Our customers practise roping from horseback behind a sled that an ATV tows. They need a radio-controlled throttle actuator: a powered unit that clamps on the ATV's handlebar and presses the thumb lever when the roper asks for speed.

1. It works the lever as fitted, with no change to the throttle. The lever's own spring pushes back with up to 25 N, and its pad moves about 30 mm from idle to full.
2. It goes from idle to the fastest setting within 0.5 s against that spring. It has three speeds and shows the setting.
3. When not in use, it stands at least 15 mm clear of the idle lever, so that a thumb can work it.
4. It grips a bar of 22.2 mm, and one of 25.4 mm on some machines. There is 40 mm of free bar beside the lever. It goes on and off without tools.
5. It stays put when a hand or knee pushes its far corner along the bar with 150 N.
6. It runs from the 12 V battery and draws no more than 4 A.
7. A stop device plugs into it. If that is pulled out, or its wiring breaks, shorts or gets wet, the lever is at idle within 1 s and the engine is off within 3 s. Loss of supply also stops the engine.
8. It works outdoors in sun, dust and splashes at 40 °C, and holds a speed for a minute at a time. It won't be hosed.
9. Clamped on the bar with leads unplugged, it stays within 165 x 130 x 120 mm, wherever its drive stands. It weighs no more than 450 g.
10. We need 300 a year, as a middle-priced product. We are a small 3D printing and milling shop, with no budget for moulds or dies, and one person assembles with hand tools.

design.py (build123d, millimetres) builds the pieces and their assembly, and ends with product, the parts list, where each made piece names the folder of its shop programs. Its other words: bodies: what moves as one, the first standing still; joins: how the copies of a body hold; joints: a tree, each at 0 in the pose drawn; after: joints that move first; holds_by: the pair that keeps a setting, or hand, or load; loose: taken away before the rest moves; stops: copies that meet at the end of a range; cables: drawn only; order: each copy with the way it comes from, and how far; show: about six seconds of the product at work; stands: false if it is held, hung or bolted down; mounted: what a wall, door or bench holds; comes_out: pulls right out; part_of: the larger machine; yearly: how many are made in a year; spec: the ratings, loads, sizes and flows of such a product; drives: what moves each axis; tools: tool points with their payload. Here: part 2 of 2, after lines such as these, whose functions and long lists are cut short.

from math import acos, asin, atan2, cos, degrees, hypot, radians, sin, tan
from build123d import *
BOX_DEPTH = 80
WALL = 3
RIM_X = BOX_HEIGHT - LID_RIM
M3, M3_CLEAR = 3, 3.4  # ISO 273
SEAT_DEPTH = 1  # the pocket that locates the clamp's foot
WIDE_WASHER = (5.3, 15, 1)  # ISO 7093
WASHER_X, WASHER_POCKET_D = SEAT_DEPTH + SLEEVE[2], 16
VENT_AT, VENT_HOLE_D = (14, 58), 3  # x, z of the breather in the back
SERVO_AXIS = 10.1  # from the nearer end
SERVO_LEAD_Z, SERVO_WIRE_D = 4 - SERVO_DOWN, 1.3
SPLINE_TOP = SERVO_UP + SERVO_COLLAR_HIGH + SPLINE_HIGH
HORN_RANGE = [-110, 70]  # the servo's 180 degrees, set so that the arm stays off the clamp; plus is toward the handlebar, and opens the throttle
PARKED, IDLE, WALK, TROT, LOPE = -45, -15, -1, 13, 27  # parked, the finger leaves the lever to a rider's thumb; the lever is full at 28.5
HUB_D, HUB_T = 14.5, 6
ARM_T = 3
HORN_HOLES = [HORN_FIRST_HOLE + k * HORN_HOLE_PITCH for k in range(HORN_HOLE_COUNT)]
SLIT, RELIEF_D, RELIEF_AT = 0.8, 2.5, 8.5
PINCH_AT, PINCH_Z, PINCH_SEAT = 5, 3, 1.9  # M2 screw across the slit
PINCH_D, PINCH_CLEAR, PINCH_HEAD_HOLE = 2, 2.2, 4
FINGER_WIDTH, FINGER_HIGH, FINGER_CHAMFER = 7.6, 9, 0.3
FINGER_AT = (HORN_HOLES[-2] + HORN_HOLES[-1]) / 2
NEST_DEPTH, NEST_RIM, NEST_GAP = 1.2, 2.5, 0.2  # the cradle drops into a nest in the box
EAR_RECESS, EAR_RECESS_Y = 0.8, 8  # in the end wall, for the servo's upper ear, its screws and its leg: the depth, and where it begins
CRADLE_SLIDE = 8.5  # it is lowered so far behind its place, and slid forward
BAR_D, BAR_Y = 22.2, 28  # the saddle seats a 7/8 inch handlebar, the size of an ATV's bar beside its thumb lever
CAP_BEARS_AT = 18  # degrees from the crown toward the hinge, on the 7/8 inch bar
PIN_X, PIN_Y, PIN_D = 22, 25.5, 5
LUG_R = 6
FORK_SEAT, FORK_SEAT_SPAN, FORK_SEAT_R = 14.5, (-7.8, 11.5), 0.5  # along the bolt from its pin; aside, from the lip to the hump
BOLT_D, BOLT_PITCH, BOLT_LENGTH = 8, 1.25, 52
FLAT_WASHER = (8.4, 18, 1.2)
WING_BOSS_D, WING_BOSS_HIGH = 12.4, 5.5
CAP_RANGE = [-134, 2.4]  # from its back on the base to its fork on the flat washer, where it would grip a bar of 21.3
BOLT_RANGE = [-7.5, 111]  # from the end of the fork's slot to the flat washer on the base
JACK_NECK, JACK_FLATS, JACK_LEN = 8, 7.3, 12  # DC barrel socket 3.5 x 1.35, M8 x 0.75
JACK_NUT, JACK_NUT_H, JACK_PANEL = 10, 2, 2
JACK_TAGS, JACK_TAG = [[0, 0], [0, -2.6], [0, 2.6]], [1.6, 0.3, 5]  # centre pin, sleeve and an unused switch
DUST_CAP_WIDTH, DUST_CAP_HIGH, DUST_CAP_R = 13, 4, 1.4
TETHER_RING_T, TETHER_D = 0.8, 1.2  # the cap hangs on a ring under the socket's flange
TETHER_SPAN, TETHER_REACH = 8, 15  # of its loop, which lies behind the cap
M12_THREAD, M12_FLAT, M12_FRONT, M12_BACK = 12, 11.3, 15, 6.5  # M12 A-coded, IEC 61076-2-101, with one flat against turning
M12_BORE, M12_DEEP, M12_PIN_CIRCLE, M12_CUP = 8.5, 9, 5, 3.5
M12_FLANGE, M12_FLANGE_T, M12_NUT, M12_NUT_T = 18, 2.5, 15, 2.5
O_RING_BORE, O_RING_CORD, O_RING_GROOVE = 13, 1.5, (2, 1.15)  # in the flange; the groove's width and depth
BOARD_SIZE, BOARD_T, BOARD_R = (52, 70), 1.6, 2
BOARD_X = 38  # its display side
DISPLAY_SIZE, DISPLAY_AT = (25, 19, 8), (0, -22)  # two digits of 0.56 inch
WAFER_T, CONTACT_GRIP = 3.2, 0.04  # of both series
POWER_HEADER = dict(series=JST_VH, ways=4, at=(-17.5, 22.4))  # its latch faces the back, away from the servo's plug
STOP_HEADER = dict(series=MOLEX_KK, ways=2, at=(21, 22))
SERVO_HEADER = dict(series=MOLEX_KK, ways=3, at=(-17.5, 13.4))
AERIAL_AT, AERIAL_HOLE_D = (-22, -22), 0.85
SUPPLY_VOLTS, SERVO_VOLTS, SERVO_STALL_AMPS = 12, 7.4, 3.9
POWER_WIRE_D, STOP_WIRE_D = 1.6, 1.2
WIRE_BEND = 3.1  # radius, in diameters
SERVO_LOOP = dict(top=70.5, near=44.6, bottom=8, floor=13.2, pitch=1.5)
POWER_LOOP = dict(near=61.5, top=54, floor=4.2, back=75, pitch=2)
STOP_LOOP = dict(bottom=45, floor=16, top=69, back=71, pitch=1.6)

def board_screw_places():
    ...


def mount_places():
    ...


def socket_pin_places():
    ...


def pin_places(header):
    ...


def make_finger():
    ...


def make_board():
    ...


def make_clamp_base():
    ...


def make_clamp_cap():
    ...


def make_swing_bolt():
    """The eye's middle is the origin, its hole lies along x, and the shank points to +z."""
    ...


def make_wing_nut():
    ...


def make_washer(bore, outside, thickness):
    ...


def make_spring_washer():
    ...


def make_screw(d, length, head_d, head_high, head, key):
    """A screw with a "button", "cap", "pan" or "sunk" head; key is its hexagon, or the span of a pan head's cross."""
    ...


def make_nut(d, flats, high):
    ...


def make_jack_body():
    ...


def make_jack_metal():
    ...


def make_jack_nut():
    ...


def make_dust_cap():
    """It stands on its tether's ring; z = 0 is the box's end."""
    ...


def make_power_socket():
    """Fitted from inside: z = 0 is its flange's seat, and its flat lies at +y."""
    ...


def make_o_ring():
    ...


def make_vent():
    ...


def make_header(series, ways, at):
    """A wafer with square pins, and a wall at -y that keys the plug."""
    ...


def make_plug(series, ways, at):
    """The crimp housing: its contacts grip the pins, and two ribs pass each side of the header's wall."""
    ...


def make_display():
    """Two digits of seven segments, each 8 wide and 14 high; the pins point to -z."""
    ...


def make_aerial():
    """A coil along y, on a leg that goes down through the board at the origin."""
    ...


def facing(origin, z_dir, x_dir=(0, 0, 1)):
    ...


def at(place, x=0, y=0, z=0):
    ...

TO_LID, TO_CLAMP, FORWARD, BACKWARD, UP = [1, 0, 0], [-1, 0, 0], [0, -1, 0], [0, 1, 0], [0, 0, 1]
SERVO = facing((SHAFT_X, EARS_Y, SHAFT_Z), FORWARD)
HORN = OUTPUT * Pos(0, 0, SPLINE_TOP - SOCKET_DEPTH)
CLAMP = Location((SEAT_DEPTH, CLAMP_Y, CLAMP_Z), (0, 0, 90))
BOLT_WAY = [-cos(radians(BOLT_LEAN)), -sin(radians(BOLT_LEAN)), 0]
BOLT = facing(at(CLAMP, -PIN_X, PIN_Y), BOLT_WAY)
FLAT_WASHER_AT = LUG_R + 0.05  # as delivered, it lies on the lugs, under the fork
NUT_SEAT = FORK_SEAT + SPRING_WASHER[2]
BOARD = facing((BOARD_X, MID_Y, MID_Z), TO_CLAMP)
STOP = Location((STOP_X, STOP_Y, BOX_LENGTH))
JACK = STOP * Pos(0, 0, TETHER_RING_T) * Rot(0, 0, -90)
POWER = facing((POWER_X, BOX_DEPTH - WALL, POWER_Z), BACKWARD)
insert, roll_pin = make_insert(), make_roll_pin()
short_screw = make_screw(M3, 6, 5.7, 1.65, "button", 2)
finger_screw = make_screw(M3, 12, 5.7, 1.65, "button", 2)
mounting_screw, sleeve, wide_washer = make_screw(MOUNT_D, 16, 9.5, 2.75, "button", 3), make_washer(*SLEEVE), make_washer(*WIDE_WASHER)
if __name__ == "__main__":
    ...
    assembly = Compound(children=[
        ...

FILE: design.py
        HORN * facing((-PINCH_AT, PINCH_SEAT, PINCH_Z), BACKWARD) * make_screw(PINCH_D, 6, 3.5, 1.3, "button", 1.3),  # Pinch screw-1
        HORN * Pos(FINGER_AT, 0, HUB_T) * make_finger(),  # Finger-1
        *[HORN * Pos(x, 0, HUB_T + FINGER_HIGH) * finger_screw for x in HORN_HOLES[-2:]],  # Finger screw
        CLAMP * make_clamp_base(),  # Clamp base-1
        CLAMP * make_clamp_cap(),  # Clamp cap-1
        *[CLAMP * Pos(x, PIN_Y) * roll_pin for x in (-PIN_X, PIN_X)],  # Roll pin
        BOLT * make_swing_bolt(),  # Swing bolt-1
        BOLT * Pos(0, 0, FLAT_WASHER_AT) * make_washer(*FLAT_WASHER),  # Flat washer-1
        BOLT * Pos(0, 0, FORK_SEAT) * Rot(0, 0, -60) * make_spring_washer(),  # Spring washer-1
        BOLT * Pos(0, 0, NUT_SEAT) * make_wing_nut(),  # Wing nut-1
        *[facing((SEAT_DEPTH, y, z), TO_LID) * sleeve for y, z in mount_places()],  # Mounting sleeve
        *[facing((WASHER_X, y, z), TO_LID) * wide_washer for y, z in mount_places()],  # Wide washer
        *[facing((WASHER_X + WIDE_WASHER[2], y, z), TO_LID) * mounting_screw for y, z in mount_places()],  # Mounting screw
        JACK * make_jack_body(),  # Stop socket-1
        JACK * make_jack_metal(),  # Stop socket contacts-1
        JACK * Pos(0, 0, JACK_PANEL - WALL - TETHER_RING_T) * make_jack_nut(),  # Stop socket nut-1
        STOP * make_washer(JACK_NECK, DUST_CAP_WIDTH, TETHER_RING_T),  # Tether ring-1
        STOP * make_dust_cap(),  # Dust cap-1
        POWER * make_power_socket(),  # Battery socket-1
        POWER * Pos(0, 0, -O_RING_GROOVE[1] / 2) * make_o_ring(),  # Battery socket seal-1
        POWER * Pos(0, 0, WALL) * make_nut(M12_THREAD, M12_NUT, M12_NUT_T),  # Battery socket nut-1
        facing((VENT_AT[0], BOX_DEPTH - WALL, VENT_AT[1]), FORWARD) * make_vent(),  # Vent-1
        BOARD * make_board(),  # Controller board-1
        *[facing((BOARD_X - BOARD_T, y, z), TO_CLAMP) * short_screw for y, z in board_screw_places()],  # Board screw
        BOARD * Pos(*DISPLAY_AT) * Rot(0, 180, 0) * make_display(),  # Display-1
        BOARD * Pos(*AERIAL_AT, BOARD_T) * make_aerial(),  # Aerial-1
        BOARD * Pos(*POWER_HEADER["at"], BOARD_T) * Rot(0, 0, 180) * make_header(**POWER_HEADER),  # Power header-1
        BOARD * Pos(*POWER_HEADER["at"], BOARD_T + WAFER_T) * Rot(0, 0, 180) * make_plug(**POWER_HEADER),  # Power plug-1
        BOARD * Pos(*STOP_HEADER["at"], BOARD_T) * make_header(**STOP_HEADER),  # Stop header-1
        BOARD * Pos(*STOP_HEADER["at"], BOARD_T + WAFER_T) * make_plug(**STOP_HEADER),  # Stop plug-1
        BOARD * Pos(*SERVO_HEADER["at"], BOARD_T) * make_header(**SERVO_HEADER),  # Servo header-1
        BOARD * Pos(*SERVO_HEADER["at"], BOARD_T + WAFER_T) * make_plug(**SERVO_HEADER),  # Servo plug-1
    ])


def thread(male, d, pitch, start, end):
    return {"male": male, "d": d, "pitch": pitch, "from": list(start), "to": list(end)}


def copies(name, first, last):
    return [f"{name}-{k}" for k in range(first, last + 1)]


def plug_mouth(header, way):
    return at(BOARD, *pin_places(header)[way], BOARD_T + header["series"]["mated"])


def wire(d, colour, *corners):
    """Straight runs from corner to corner, with a bend at each."""
    corners = [Vector(corner) for corner in corners]
    ways = [(end - start).normalized() for start, end in zip(corners, corners[1:])]
    through = [(corners[0], ways[0])]
    for corner, before, after in zip(corners[1:], ways, ways[1:]):
        tangent = WIRE_BEND * d * tan(radians(before.get_angle(after) / 2))
        through += [(corner - before * tangent, before), (corner + after * tangent, after)]
    through.append((corners[-1], ways[-1]))
    return {"d": d, "finish": f"{colour} plastic", "through": [["box", list(point), list(way)] for point, way in through]}


def servo_wire(k, colour):
    """Over the end of the case, down behind it, past the relay and up again into the plug."""
    x, y, z = at(SERVO, SERVO_AXIS, (k - 1) * SERVO_WIRE_D, SERVO_LEAD_Z)
    _, plug_y, plug_z = end = plug_mouth(SERVO_HEADER, k)
    top, near, bottom, floor, pitch = SERVO_LOOP.values()
    low, bottom, floor = x - pitch, bottom - k * pitch, floor - k * pitch
    return wire(SERVO_WIRE_D, colour, (x, y, z), (x, y, top), (x, near, top), (low, near, bottom), (low, plug_y, bottom), (floor, plug_y, bottom), (floor, plug_y, plug_z), end)


def power_wire(k, colour):
    """Out of the socket's cup, up, and round along the clamp's wall into the plug."""
    cups = sorted(socket_pin_places(), key=lambda cup: (cup[1] < 0, cup[0] < 0))  # the pair nearer the lid first, upper before lower
    x, y, z = at(POWER, *cups[k], -M12_BACK - M12_CUP)
    _, plug_y, plug_z = end = plug_mouth(POWER_HEADER, k)
    near, top, floor, back, pitch = POWER_LOOP.values()
    near, top, floor = near - k % 2 * pitch, top - k * pitch, floor + k * pitch
    return wire(POWER_WIRE_D, colour, (x, y, z), (x, near, z), (x, near, top), (floor, near, top), (floor, back, top), (floor, back, plug_z), (floor, plug_y, plug_z), end)


def stop_wire(k, colour):
    """Down from the socket's tag, up again, round the upper corner and into the plug."""
    x, y, z = at(JACK, *JACK_TAGS[1 - k], -JACK_LEN - JACK_TAG[2])
    _, plug_y, plug_z = end = plug_mouth(STOP_HEADER, k)
    bottom, floor, top, back, pitch = STOP_LOOP.values()
    bottom, floor = bottom - k * pitch, floor - k * pitch
    return wire(STOP_WIRE_D, colour, (x, y, z), (x, y, bottom), (floor, y, bottom), (floor, y, top), (floor, back, top), (floor, back, plug_z), (floor, plug_y, plug_z), end)


def tether():
    """The dust cap's own strap, from its ring round behind it."""
    x, y, z = TETHER_SPAN / 2, DUST_CAP_WIDTH / 2, TETHER_D / 2
    return {"d": TETHER_D, "finish": "black rubber", "through": [["box", at(STOP, -x, (y ** 2 - x ** 2) ** 0.5, z), BACKWARD], ["box", at(STOP, 0, TETHER_REACH, z), TO_LID],
                                                                 ["dust cap", at(STOP, x, y, DUST_CAP_HIGH / 2), FORWARD]]}


SERVO_UNIT = ("hobby servo standard 65 g, digital, 180 deg, waterproof IP67 with an O-ring on the shaft, aluminium middle case, steel gears 430:1, two ball bearings, "
              "7.4 V, 3.9 A and 3.7 N m at stall, cut-outs for stall and for 70 C")
STOP_UNIT = "DC barrel socket, panel 3.5 x 1.35, M8, 12 V 1 A"
POWER_UNIT = "circular connector M12 A, 4 pins, male, nylon body, panel, rear mount, thread 15 long, IP67, 250 V, 4 A"
BLACK, BRIGHT, PLATED = "#17181a plastic", "polished aluminium", "zinc steel"
RATED_TORQUE, STALL_TORQUE, SERVO_SPEED = 1.4, 3.7, 258  # of the servo, N m and degrees a second
FINGER_POINT = at(HORN, FINGER_AT, 0, HUB_T + FINGER_HIGH / 2)
BAR_WAY = [-cos(radians(CAP_BEARS_AT)), sin(radians(CAP_BEARS_AT)), 0]  # from the handlebar's axis to where it bears on the cap
NUT_OFF = 6 * 360  # six turns take the spring washer over the fork's lip
NUT_TURNS = (BOLT_LENGTH - NUT_SEAT) / BOLT_PITCH  # until it leaves the bolt

product = {
    "name": "Clamp-mounted servo actuator",
    "yearly": 300,
    "pieces": {
        "Box": {"folder": "box", "material": "ASA", "finish": BLACK},
        "Lid": {"folder": "lid", "material": "ASA", "finish": BLACK},
        "Servo cradle": {"folder": "cradle", "material": "ASA", "finish": BLACK},
        "Finger": {"folder": "finger", "material": "ASA", "finish": BLACK},
        # Both seals are closed-cell foam, drawn at their free thickness; they keep out dust and splashes, not a hose.
        #   The tether's ring seals the stop socket's flange; the wide washers are bedded in neutral silicone, which isn't drawn
        "Gasket": {"folder": "gasket", "material": "foam", "finish": "black rubber"},
        "Hub seal": {"folder": "hub_seal", "material": "foam", "finish": "black rubber"},
        "Window": {"folder": "window", "material": "PC", "finish": "clear"},
        "Clamp base": {"folder": "clamp_base", "material": "aluminium 6061-T6", "finish": BRIGHT},
        "Clamp cap": {"folder": "clamp_cap", "material": "aluminium 6061-T6", "finish": BRIGHT},
        "Controller board": {"folder": "board", "material": "FR4", "finish": "green plastic"},
        "Servo case": {"bought": SERVO_UNIT, "material": "pa6, glass-filled", "finish": "black plastic", "grams": 63.4},
        "Servo output": {"bought": SERVO_UNIT, "material": "steel", "finish": "steel", "grams": 1.6,
                         "threads": [thread(False, 3, 0.5, (0, 0, SPLINE_TOP), (0, 0, SPLINE_TOP - 6))]},
        "Horn": {"bought": "clamping servo arm 25T, long, aluminium 7075, black anodised, four M3 holes", "material": "aluminium 7075-T6", "finish": "black anodise", "grams": 4.5,
                 "threads": [*[thread(False, M3, 0.5, (x, 0, HUB_T), (x, 0, HUB_T - ARM_T)) for x in HORN_HOLES],
                             thread(False, PINCH_D, 0.4, (-PINCH_AT, -SLIT / 2, PINCH_Z), (-PINCH_AT, -PINCH_AT, PINCH_Z))]},
        "Swing bolt": {"bought": "swing eye bolt M8, 52 from the pin to the tip, for a 5 mm pin, class 8.8, zinc plated", "material": "steel", "finish": PLATED, "grams": 19,
                       "threads": [thread(True, BOLT_D, BOLT_PITCH, (0, 0, LUG_R + 2), (0, 0, BOLT_LENGTH))]},
        "Wing nut": {"bought": "wing nut, American form, M8, span 28, steel", "material": "mild steel", "finish": PLATED, "grams": 6,
                     "threads": [thread(False, BOLT_D, BOLT_PITCH, (0, 0, 0), (0, 0, WING_BOSS_HIGH))]},
        "Spring washer": {"bought": "spring lock washer M8, DIN 7980, square section, 8.1 x 12.7 x 2", "material": "zinc steel", "finish": PLATED, "grams": 1},
        "Flat washer": {"bought": "plain washer M8, 8.4 x 18 x 1.2, zinc steel", "material": "zinc steel", "finish": PLATED, "grams": 1.9},
        "Roll pin": {"bought": "slotted spring pin ISO 8752 5 x 30, heavy duty, stainless", "material": "stainless spring steel 301", "finish": "stainless steel", "grams": 2.8},
        # The screws have a nylon locking patch, and both panel nuts get a dab of locking varnish
        "Mounting screw": {"bought": "ISO7380 M5x16", "finish": PLATED},
        "Mounting sleeve": {"bought": "compression limiter for M5, knurled, heat-set, 5.5 x 8 x 6", "material": "brass", "finish": "brass", "grams": 1.3},
        "Wide washer": {"bought": "large or penny washer ISO7093 M5, 15 x 1, zinc steel", "material": "zinc steel", "finish": PLATED, "grams": 1.2},
        "Centre screw": {"bought": "ISO7380 M3x6", "finish": "blackened steel"},
        "Finger screw": {"bought": "ISO7380 M3x12", "finish": "blackened steel"},
        "Pinch screw": {"bought": "button head socket screw M2 x 6, head 3.5 x 1.3, class 10.9", "material": "steel", "finish": "blackened steel", "grams": 0.2,
                        "threads": [thread(True, PINCH_D, 0.4, (0, 0, 0), (0, 0, -6))]},
        "Ear screw": {"bought": "TAPPING 2.9x13", "finish": PLATED},
        "Cradle screw": {"bought": "ISO4762 M3x8", "finish": PLATED},
        "Buttress screw": {"bought": "ISO4762 M3x25", "finish": PLATED},
        "Board screw": {"bought": "ISO7380 M3x6", "finish": "blackened steel"},
        "Lid screw": {"bought": "ISO10642 M3x8", "finish": "blackened steel"},
        "Insert": {"bought": "INSERT M3x5"},
        "Stop socket": {"bought": STOP_UNIT, "material": "pa6, glass-filled", "finish": "black plastic", "grams": 0.79,
                        "threads": [thread(True, JACK_NECK, 0.75, (0, 0, -JACK_LEN), (0, 0, 0))]},
        "Stop socket contacts": {"bought": STOP_UNIT, "material": "brass, nickel-plated", "finish": "nickel", "grams": 0.18},
        "Stop socket nut": {"bought": STOP_UNIT, "material": "brass, nickel-plated", "finish": "nickel", "grams": 0.62,
                            "threads": [thread(False, JACK_NECK, 0.75, (0, 0, -JACK_PANEL - JACK_NUT_H), (0, 0, -JACK_PANEL))]},
        "Dust cap": {"bought": "tethered rubber dust cap with plug and pull tab for a DC panel socket", "material": "rubber EPDM", "finish": "black rubber", "grams": 0.8},
        "Tether ring": {"bought": "rubber ring at the end of the dust cap's tether, sold with the cap", "material": "rubber EPDM", "finish": "black rubber", "grams": 0.1},
        "Vent": {"bought": "self-adhesive breather, membrane on a polyester backing, 10 mm, IP67", "material": "PET", "finish": "white plastic", "grams": 0.05},
        "Battery socket": {"bought": POWER_UNIT, "material": "pa6, glass-filled", "finish": "black plastic", "grams": 4,
                           "threads": [thread(True, M12_THREAD, 1, (0, 0, 0), (0, 0, M12_FRONT))]},
        "Battery socket seal": {"bought": f"ORING {O_RING_BORE}x{O_RING_CORD}", "finish": "black rubber"},
        "Battery socket nut": {"bought": "panel nut M12 x 1, brass, nickel plated", "material": "brass, nickel plated", "finish": "nickel", "grams": 1.6,
                               "threads": [thread(False, M12_THREAD, 1, (0, 0, 0), (0, 0, M12_NUT_T))]},
        "Display": {"bought": "LED display DC56-11, two digits 0.56 inch, red, common cathode, 2 V 3 mA a segment", "material": "PC", "finish": "#7a1512 plastic", "grams": 4},
        "Aerial": {"bought": "helical spring antenna 915 MHz, 5 x 17, 50 ohm, solder leg", "material": "phosphor bronze", "finish": "copper", "grams": 0.4},
        "Power header": {"bought": "JST VH header B4P-VH-B, 4 ways, 10 A", "material": "PA6", "finish": "white plastic", "grams": 1.2},
        "Power plug": {"bought": "JST VH plug VHR-4N with crimp contacts, 10 A", "material": "PA6", "finish": "white plastic", "grams": 1.6},
        "Stop header": {"bought": "Molex KK 254 header 6410, 2 ways, 4 A", "material": "PA6", "finish": "white plastic", "grams": 0.3},
        "Stop plug": {"bought": "Molex KK 254 plug 2695 with crimp contacts, 2 ways, 4 A", "material": "PA6", "finish": "white plastic", "grams": 0.4},
        "Servo header": {"bought": "Molex KK 254 header 6410, 3 ways, 4 A", "material": "PA6", "finish": "white plastic", "grams": 0.4},
        "Servo plug": {"bought": "Molex KK 254 plug 2695 with crimp contacts, 3 ways, 4 A", "material": "PA6", "finish": "white plastic", "grams": 0.6},
    },
    "bodies": {
        "box": ["Box-1"],
        "horn": ["Servo output-1", "Horn-1", "Centre screw-1", "Pinch screw-1", "Finger-1", "Finger screw-1", "Finger screw-2"],
        "cap": ["Clamp cap-1"],
        "bolt": ["Swing bolt-1", "Flat washer-1"],  # both washers lie loose on the bolt
        "nut": ["Wing nut-1", "Spring washer-1"],
        "dust cap": ["Dust cap-1"],
    },
    "joins": [
        *[[name, "Box-1", "press"] for name in copies("Insert", 1, 8) + copies("Mounting sleeve", 1, 2)],  # inserts and sleeves are knurled, and melted in with a hot tip
        *[[name, "Lid-1", "press"] for name in copies("Insert", 9, 12)],
        *[[name, "Clamp base-1", "press"] for name in copies("Roll pin", 1, 2)],  # drawn as fitted: free, the pins are 5.4 across
        ["Horn-1", "Servo output-1", "clamp"],
        ["Window-1", "Lid-1", "glue"],  # a bead of neutral silicone all round
        *[[name, "Box-1", "glue"] for name in ("Hub seal-1", "Vent-1")],  # their self-adhesive backs
        *[[name, "Controller board-1", "solder"] for name in ("Display-1", "Aerial-1")],
        *[[f"{name} header-1", "Controller board-1", "solder"] for name in ("Power", "Stop", "Servo")],
        *[[f"{name} plug-1", f"{name} header-1", "press"] for name in ("Power", "Stop", "Servo")],  # sprung contacts and a latch or ramp hold them; they unplug
    ],
    "joints": [
        {"name": "throttle", "type": "hinge", "on": "box", "moves": "horn", "at": at(HORN), "axis": FORWARD, "range": HORN_RANGE},
        # The wing nut holds cap and bolt by drawing the cap onto the handlebar, which isn't drawn; the empty clamp has 2.4 degrees of slack
        {"name": "cap", "type": "hinge", "on": "box", "moves": "cap", "at": at(CLAMP, PIN_X, PIN_Y), "axis": UP, "range": CAP_RANGE,
         "after": {"wing nut": NUT_OFF, "swing bolt": 90}, "holds_by": ["Spring washer-1", "Clamp cap-1"]},
        {"name": "swing bolt", "type": "hinge", "on": "box", "moves": "bolt", "at": at(BOLT), "axis": UP, "range": BOLT_RANGE,
         "after": {"wing nut": NUT_OFF, "cap": -3}, "holds_by": ["Spring washer-1", "Clamp cap-1"]},
        {"name": "wing nut", "type": "screw", "on": "bolt", "moves": "nut", "at": at(BOLT, z=NUT_SEAT), "axis": BOLT_WAY, "pitch": BOLT_PITCH,
         "range": [0, NUT_TURNS * 360], "comes_out": True},
        {"name": "dust cap", "type": "slide", "on": "box", "moves": "dust cap", "at": at(STOP), "axis": UP, "range": [0, 10], "loose": True,
         "holds_by": ["Dust cap-1", "Stop socket-1"]},
    ],
    "stops": [
        {"joint": "cap", "at": CAP_RANGE[0], "between": ["Clamp cap-1", "Clamp base-1"]},
        {"joint": "swing bolt", "at": BOLT_RANGE[1], "between": ["Flat washer-1", "Clamp base-1"]},
        {"joint": "wing nut", "at": 0, "between": ["Spring washer-1", "Clamp cap-1"]},  # on the 7/8 inch bar; 6 turns sooner on the 1 inch bar, 1.5 later when empty
    ],
    "drives": [{"joint": "throttle", "by": ["Servo case-1", "Servo output-1"], "rated": RATED_TORQUE, "peak": STALL_TORQUE, "speed": SERVO_SPEED, "brake": False}],
    "tools": [{"on": "Finger-1", "at": FINGER_POINT, "payload_kg": 2.5}],  # it lifts nothing: this is the 25 N of a stiff thumb lever's spring
    # Rails: 12 V, 2.7 A at stall, from the ATV's battery by the battery socket, a red and a black wire of 0.5 mm2 and the power plug, through a 4 A fuse;
    #   7.4 V, 5 A, from one step-down converter, for the servo (3.9 A at stall) and the relay; 3.3 V, 0.1 A, from another, for controller, receiver and display.
    #   The battery lead, with a fuse of its own at the battery, its bridging plug, the stop device and the remotes lie outside the sockets and are left out
    # Servo: its driver and its potentiometer are in its case, and it has no brake. Its lead carries 7.4 V (red), ground (brown) and the controller's pulse (orange);
    #   it backs the horn off, and if a move draws none it stops the engine.
    # Ignition: without power the servo's gears may hold the lever where it is, so the engine runs only while a relay on the board is pulled in. Its contact lies in
    #   series with the ATV's run switch, by the two green wires, the battery socket and its lead; it opens when the supply, the servo's rail or the controller's pulses fail.
    # Stop device: a loop that is closed through 100 ohms, by the stop socket, a yellow and a white wire and the stop plug. Open, wet or shorted, it reads as a stop:
    #   the controller runs the horn to idle, and 2 s later a comparator, which the controller can only read, cuts the servo's rail and the relay.
    # Remotes: by the helical aerial and the receiver on the board.
    "cables": [
        power_wire(0, "green"), power_wire(1, "green"), power_wire(2, "black"), power_wire(3, "red"),
        servo_wire(0, "orange"), servo_wire(1, "red"), servo_wire(2, "brown"),
        stop_wire(0, "yellow"), stop_wire(1, "white"),
        tether(),
    ],
    "order": [
        {"group": "clamp", "steps": [
            {"put": ["Clamp base-1"]},
            {"put": ["Swing bolt-1"], "from": BOLT_WAY, "travel": 15},
            {"put": ["Roll pin-1"], "from": UP, "travel": 32},
            {"put": ["Flat washer-1"], "from": BOLT_WAY, "travel": 46},
            {"put": ["Clamp cap-1"], "from": TO_CLAMP, "travel": 45},
            {"put": ["Roll pin-2"], "from": UP, "travel": 32},
            {"put": ["Spring washer-1"], "from": BOLT_WAY, "travel": 38},
            {"put": ["Wing nut-1"], "from": BOLT_WAY, "travel": 36}]},
        {"group": "servo", "steps": [
            {"put": ["Servo cradle-1"]},
            {"put": ["Servo case-1", "Servo output-1"], "from": TO_LID, "travel": 30},  # laid in from the open side, so that its lead passes behind the buttress
            {"put": copies("Ear screw", 1, 4), "from": FORWARD, "travel": 20}]},
        {"group": "board", "steps": [
            {"put": ["Controller board-1"]},
            {"put": ["Display-1"], "from": TO_LID, "travel": 6},
            {"put": ["Power header-1", "Stop header-1", "Servo header-1", "Aerial-1"], "from": TO_CLAMP, "travel": 6}]},
        {"group": "lid", "steps": [
            {"put": ["Lid-1"]},
            {"put": copies("Insert", 9, 12), "from": TO_CLAMP, "travel": 8},
            {"put": ["Window-1"], "from": TO_CLAMP, "travel": 12},
            {"put": ["@board"], "from": TO_CLAMP, "travel": 12},
            {"put": copies("Board screw", 1, 4), "from": TO_CLAMP, "travel": 14},
            # the plugs hang on the box's wires, and go in last, with the lid lying beside the box
            {"put": ["Power plug-1", "Stop plug-1", "Servo plug-1"], "from": TO_CLAMP, "travel": 12}]},
        {"group": "horn", "steps": [
            {"put": ["Horn-1"]},
            {"put": ["Pinch screw-1"], "from": at(Location((0, 0, 0), HORN.orientation), y=1), "travel": 14},  # left slack until the horn is on the spline
            {"put": ["Finger-1"], "from": FORWARD, "travel": 5},
            {"put": copies("Finger screw", 1, 2), "from": FORWARD, "travel": 15}]},
        {"group": "battery socket", "steps": [
            {"put": ["Battery socket-1"]},
            {"put": ["Battery socket seal-1"], "from": BACKWARD, "travel": M12_FRONT + 3}]},
        {"put": ["Box-1"]},
        {"put": copies("Insert", 1, 8), "from": TO_LID, "travel": 48},
        {"put": copies("Mounting sleeve", 1, 2), "from": TO_LID, "travel": 48},
        {"put": ["@clamp"], "from": TO_CLAMP, "travel": 20},
        {"put": copies("Wide washer", 1, 2), "from": TO_LID, "travel": 45},
        {"put": copies("Mounting screw", 1, 2), "from": TO_LID, "travel": 60},
        {"put": ["Vent-1"], "path": [[0, -5, 0], [42, 0, 0]]},
        {"put": ["@battery socket"], "path": [[0, -M12_FRONT - 1, 0], [42, 0, 0]]},
        {"put": ["Battery socket nut-1"], "from": BACKWARD, "travel": M12_FRONT - WALL},
        {"put": ["Tether ring-1"], "from": UP, "travel": 5},
        {"put": ["Stop socket-1", "Stop socket contacts-1"], "from": UP, "travel": 20},
        {"put": ["Stop socket nut-1"], "path": [[0, 0, -15], [30, 0, 0]]},
        {"put": ["Dust cap-1"], "from": UP, "travel": 10},
        {"put": ["Hub seal-1"], "path": [[0, 12, 0], [42, 0, 0]]},

        {"put": ["@servo"], "path": [[NEST_DEPTH + NEST_GAP, 0, 0], [0, CRADLE_SLIDE, 0], [0, 0, -EAR_RECESS], [42, 0, 0]]},  # slid up to its stops, it drops into the nest, which holds it against the seal
        {"put": [*copies("Cradle screw", 1, 3), "Buttress screw-1"], "from": TO_LID, "travel": 48},
        {"put": ["Gasket-1"], "from": TO_LID, "travel": 8},
        {"put": ["@lid"], "from": TO_LID, "travel": 30},
        {"put": copies("Lid screw", 1, 4), "from": TO_LID, "travel": 12},
        {"put": ["@horn"], "from": FORWARD, "travel": 12},
        {"put": ["Centre screw-1"], "from": FORWARD, "travel": 12},
    ],
    "show": [
        {"move": {"throttle": PARKED}, "seconds": 0.5},
        {"move": {"throttle": IDLE}, "seconds": 0.4},
        {"move": {"throttle": WALK}, "seconds": 0.5},
        {"move": {"throttle": TROT}, "seconds": 0.5},
        {"move": {"throttle": LOPE}, "seconds": 0.5},
        {"move": {"throttle": IDLE}, "seconds": 0.4},
        {"move": {"wing nut": NUT_OFF}, "seconds": 0.7},
        {"move": {"cap": -3}, "seconds": 0.1},
        {"move": {"swing bolt": 90}, "seconds": 0.4},
        {"move": {"cap": -90}, "seconds": 0.5},
        {"move": {"cap": -3}, "seconds": 0.5},
        {"move": {"swing bolt": 0}, "seconds": 0.4},
        {"move": {"cap": 0}, "seconds": 0.1},
        {"move": {"wing nut": 0, "throttle": 0}, "seconds": 0.7},
    ],
    "stands": False,
    "mounted": ["Clamp base-1"],  # the handlebar holds base and cap together
    "part_of": "ATV",
    "spec": {
        "grams": 390,
        "volts": SUPPLY_VOLTS, "watts": 33,
        "loads": [
            {"on": "Finger-1", "newtons": round(1000 * STALL_TORQUE / FINGER_AT), "way": TO_LID, "at": FINGER_POINT},  # stalled on the lever's stop
            {"on": "Box-1", "newtons": 150, "way": UP, "at": [RIM_X - WALL, BOX_DEPTH - WALL, 0]},  # a hand or a knee on the far corner
            {"joint": "wing nut", "newton_metres": 2.5},  # hand-tight; the handlebar, which isn't drawn, then bears the cap
            {"on": "Clamp cap-1", "newtons": 3200, "way": BAR_WAY, "at": at(facing(at(CLAMP, y=BAR_Y), BAR_WAY), z=BAR_D / 2)},  # the bar's push, at that torque
        ],
    },
}
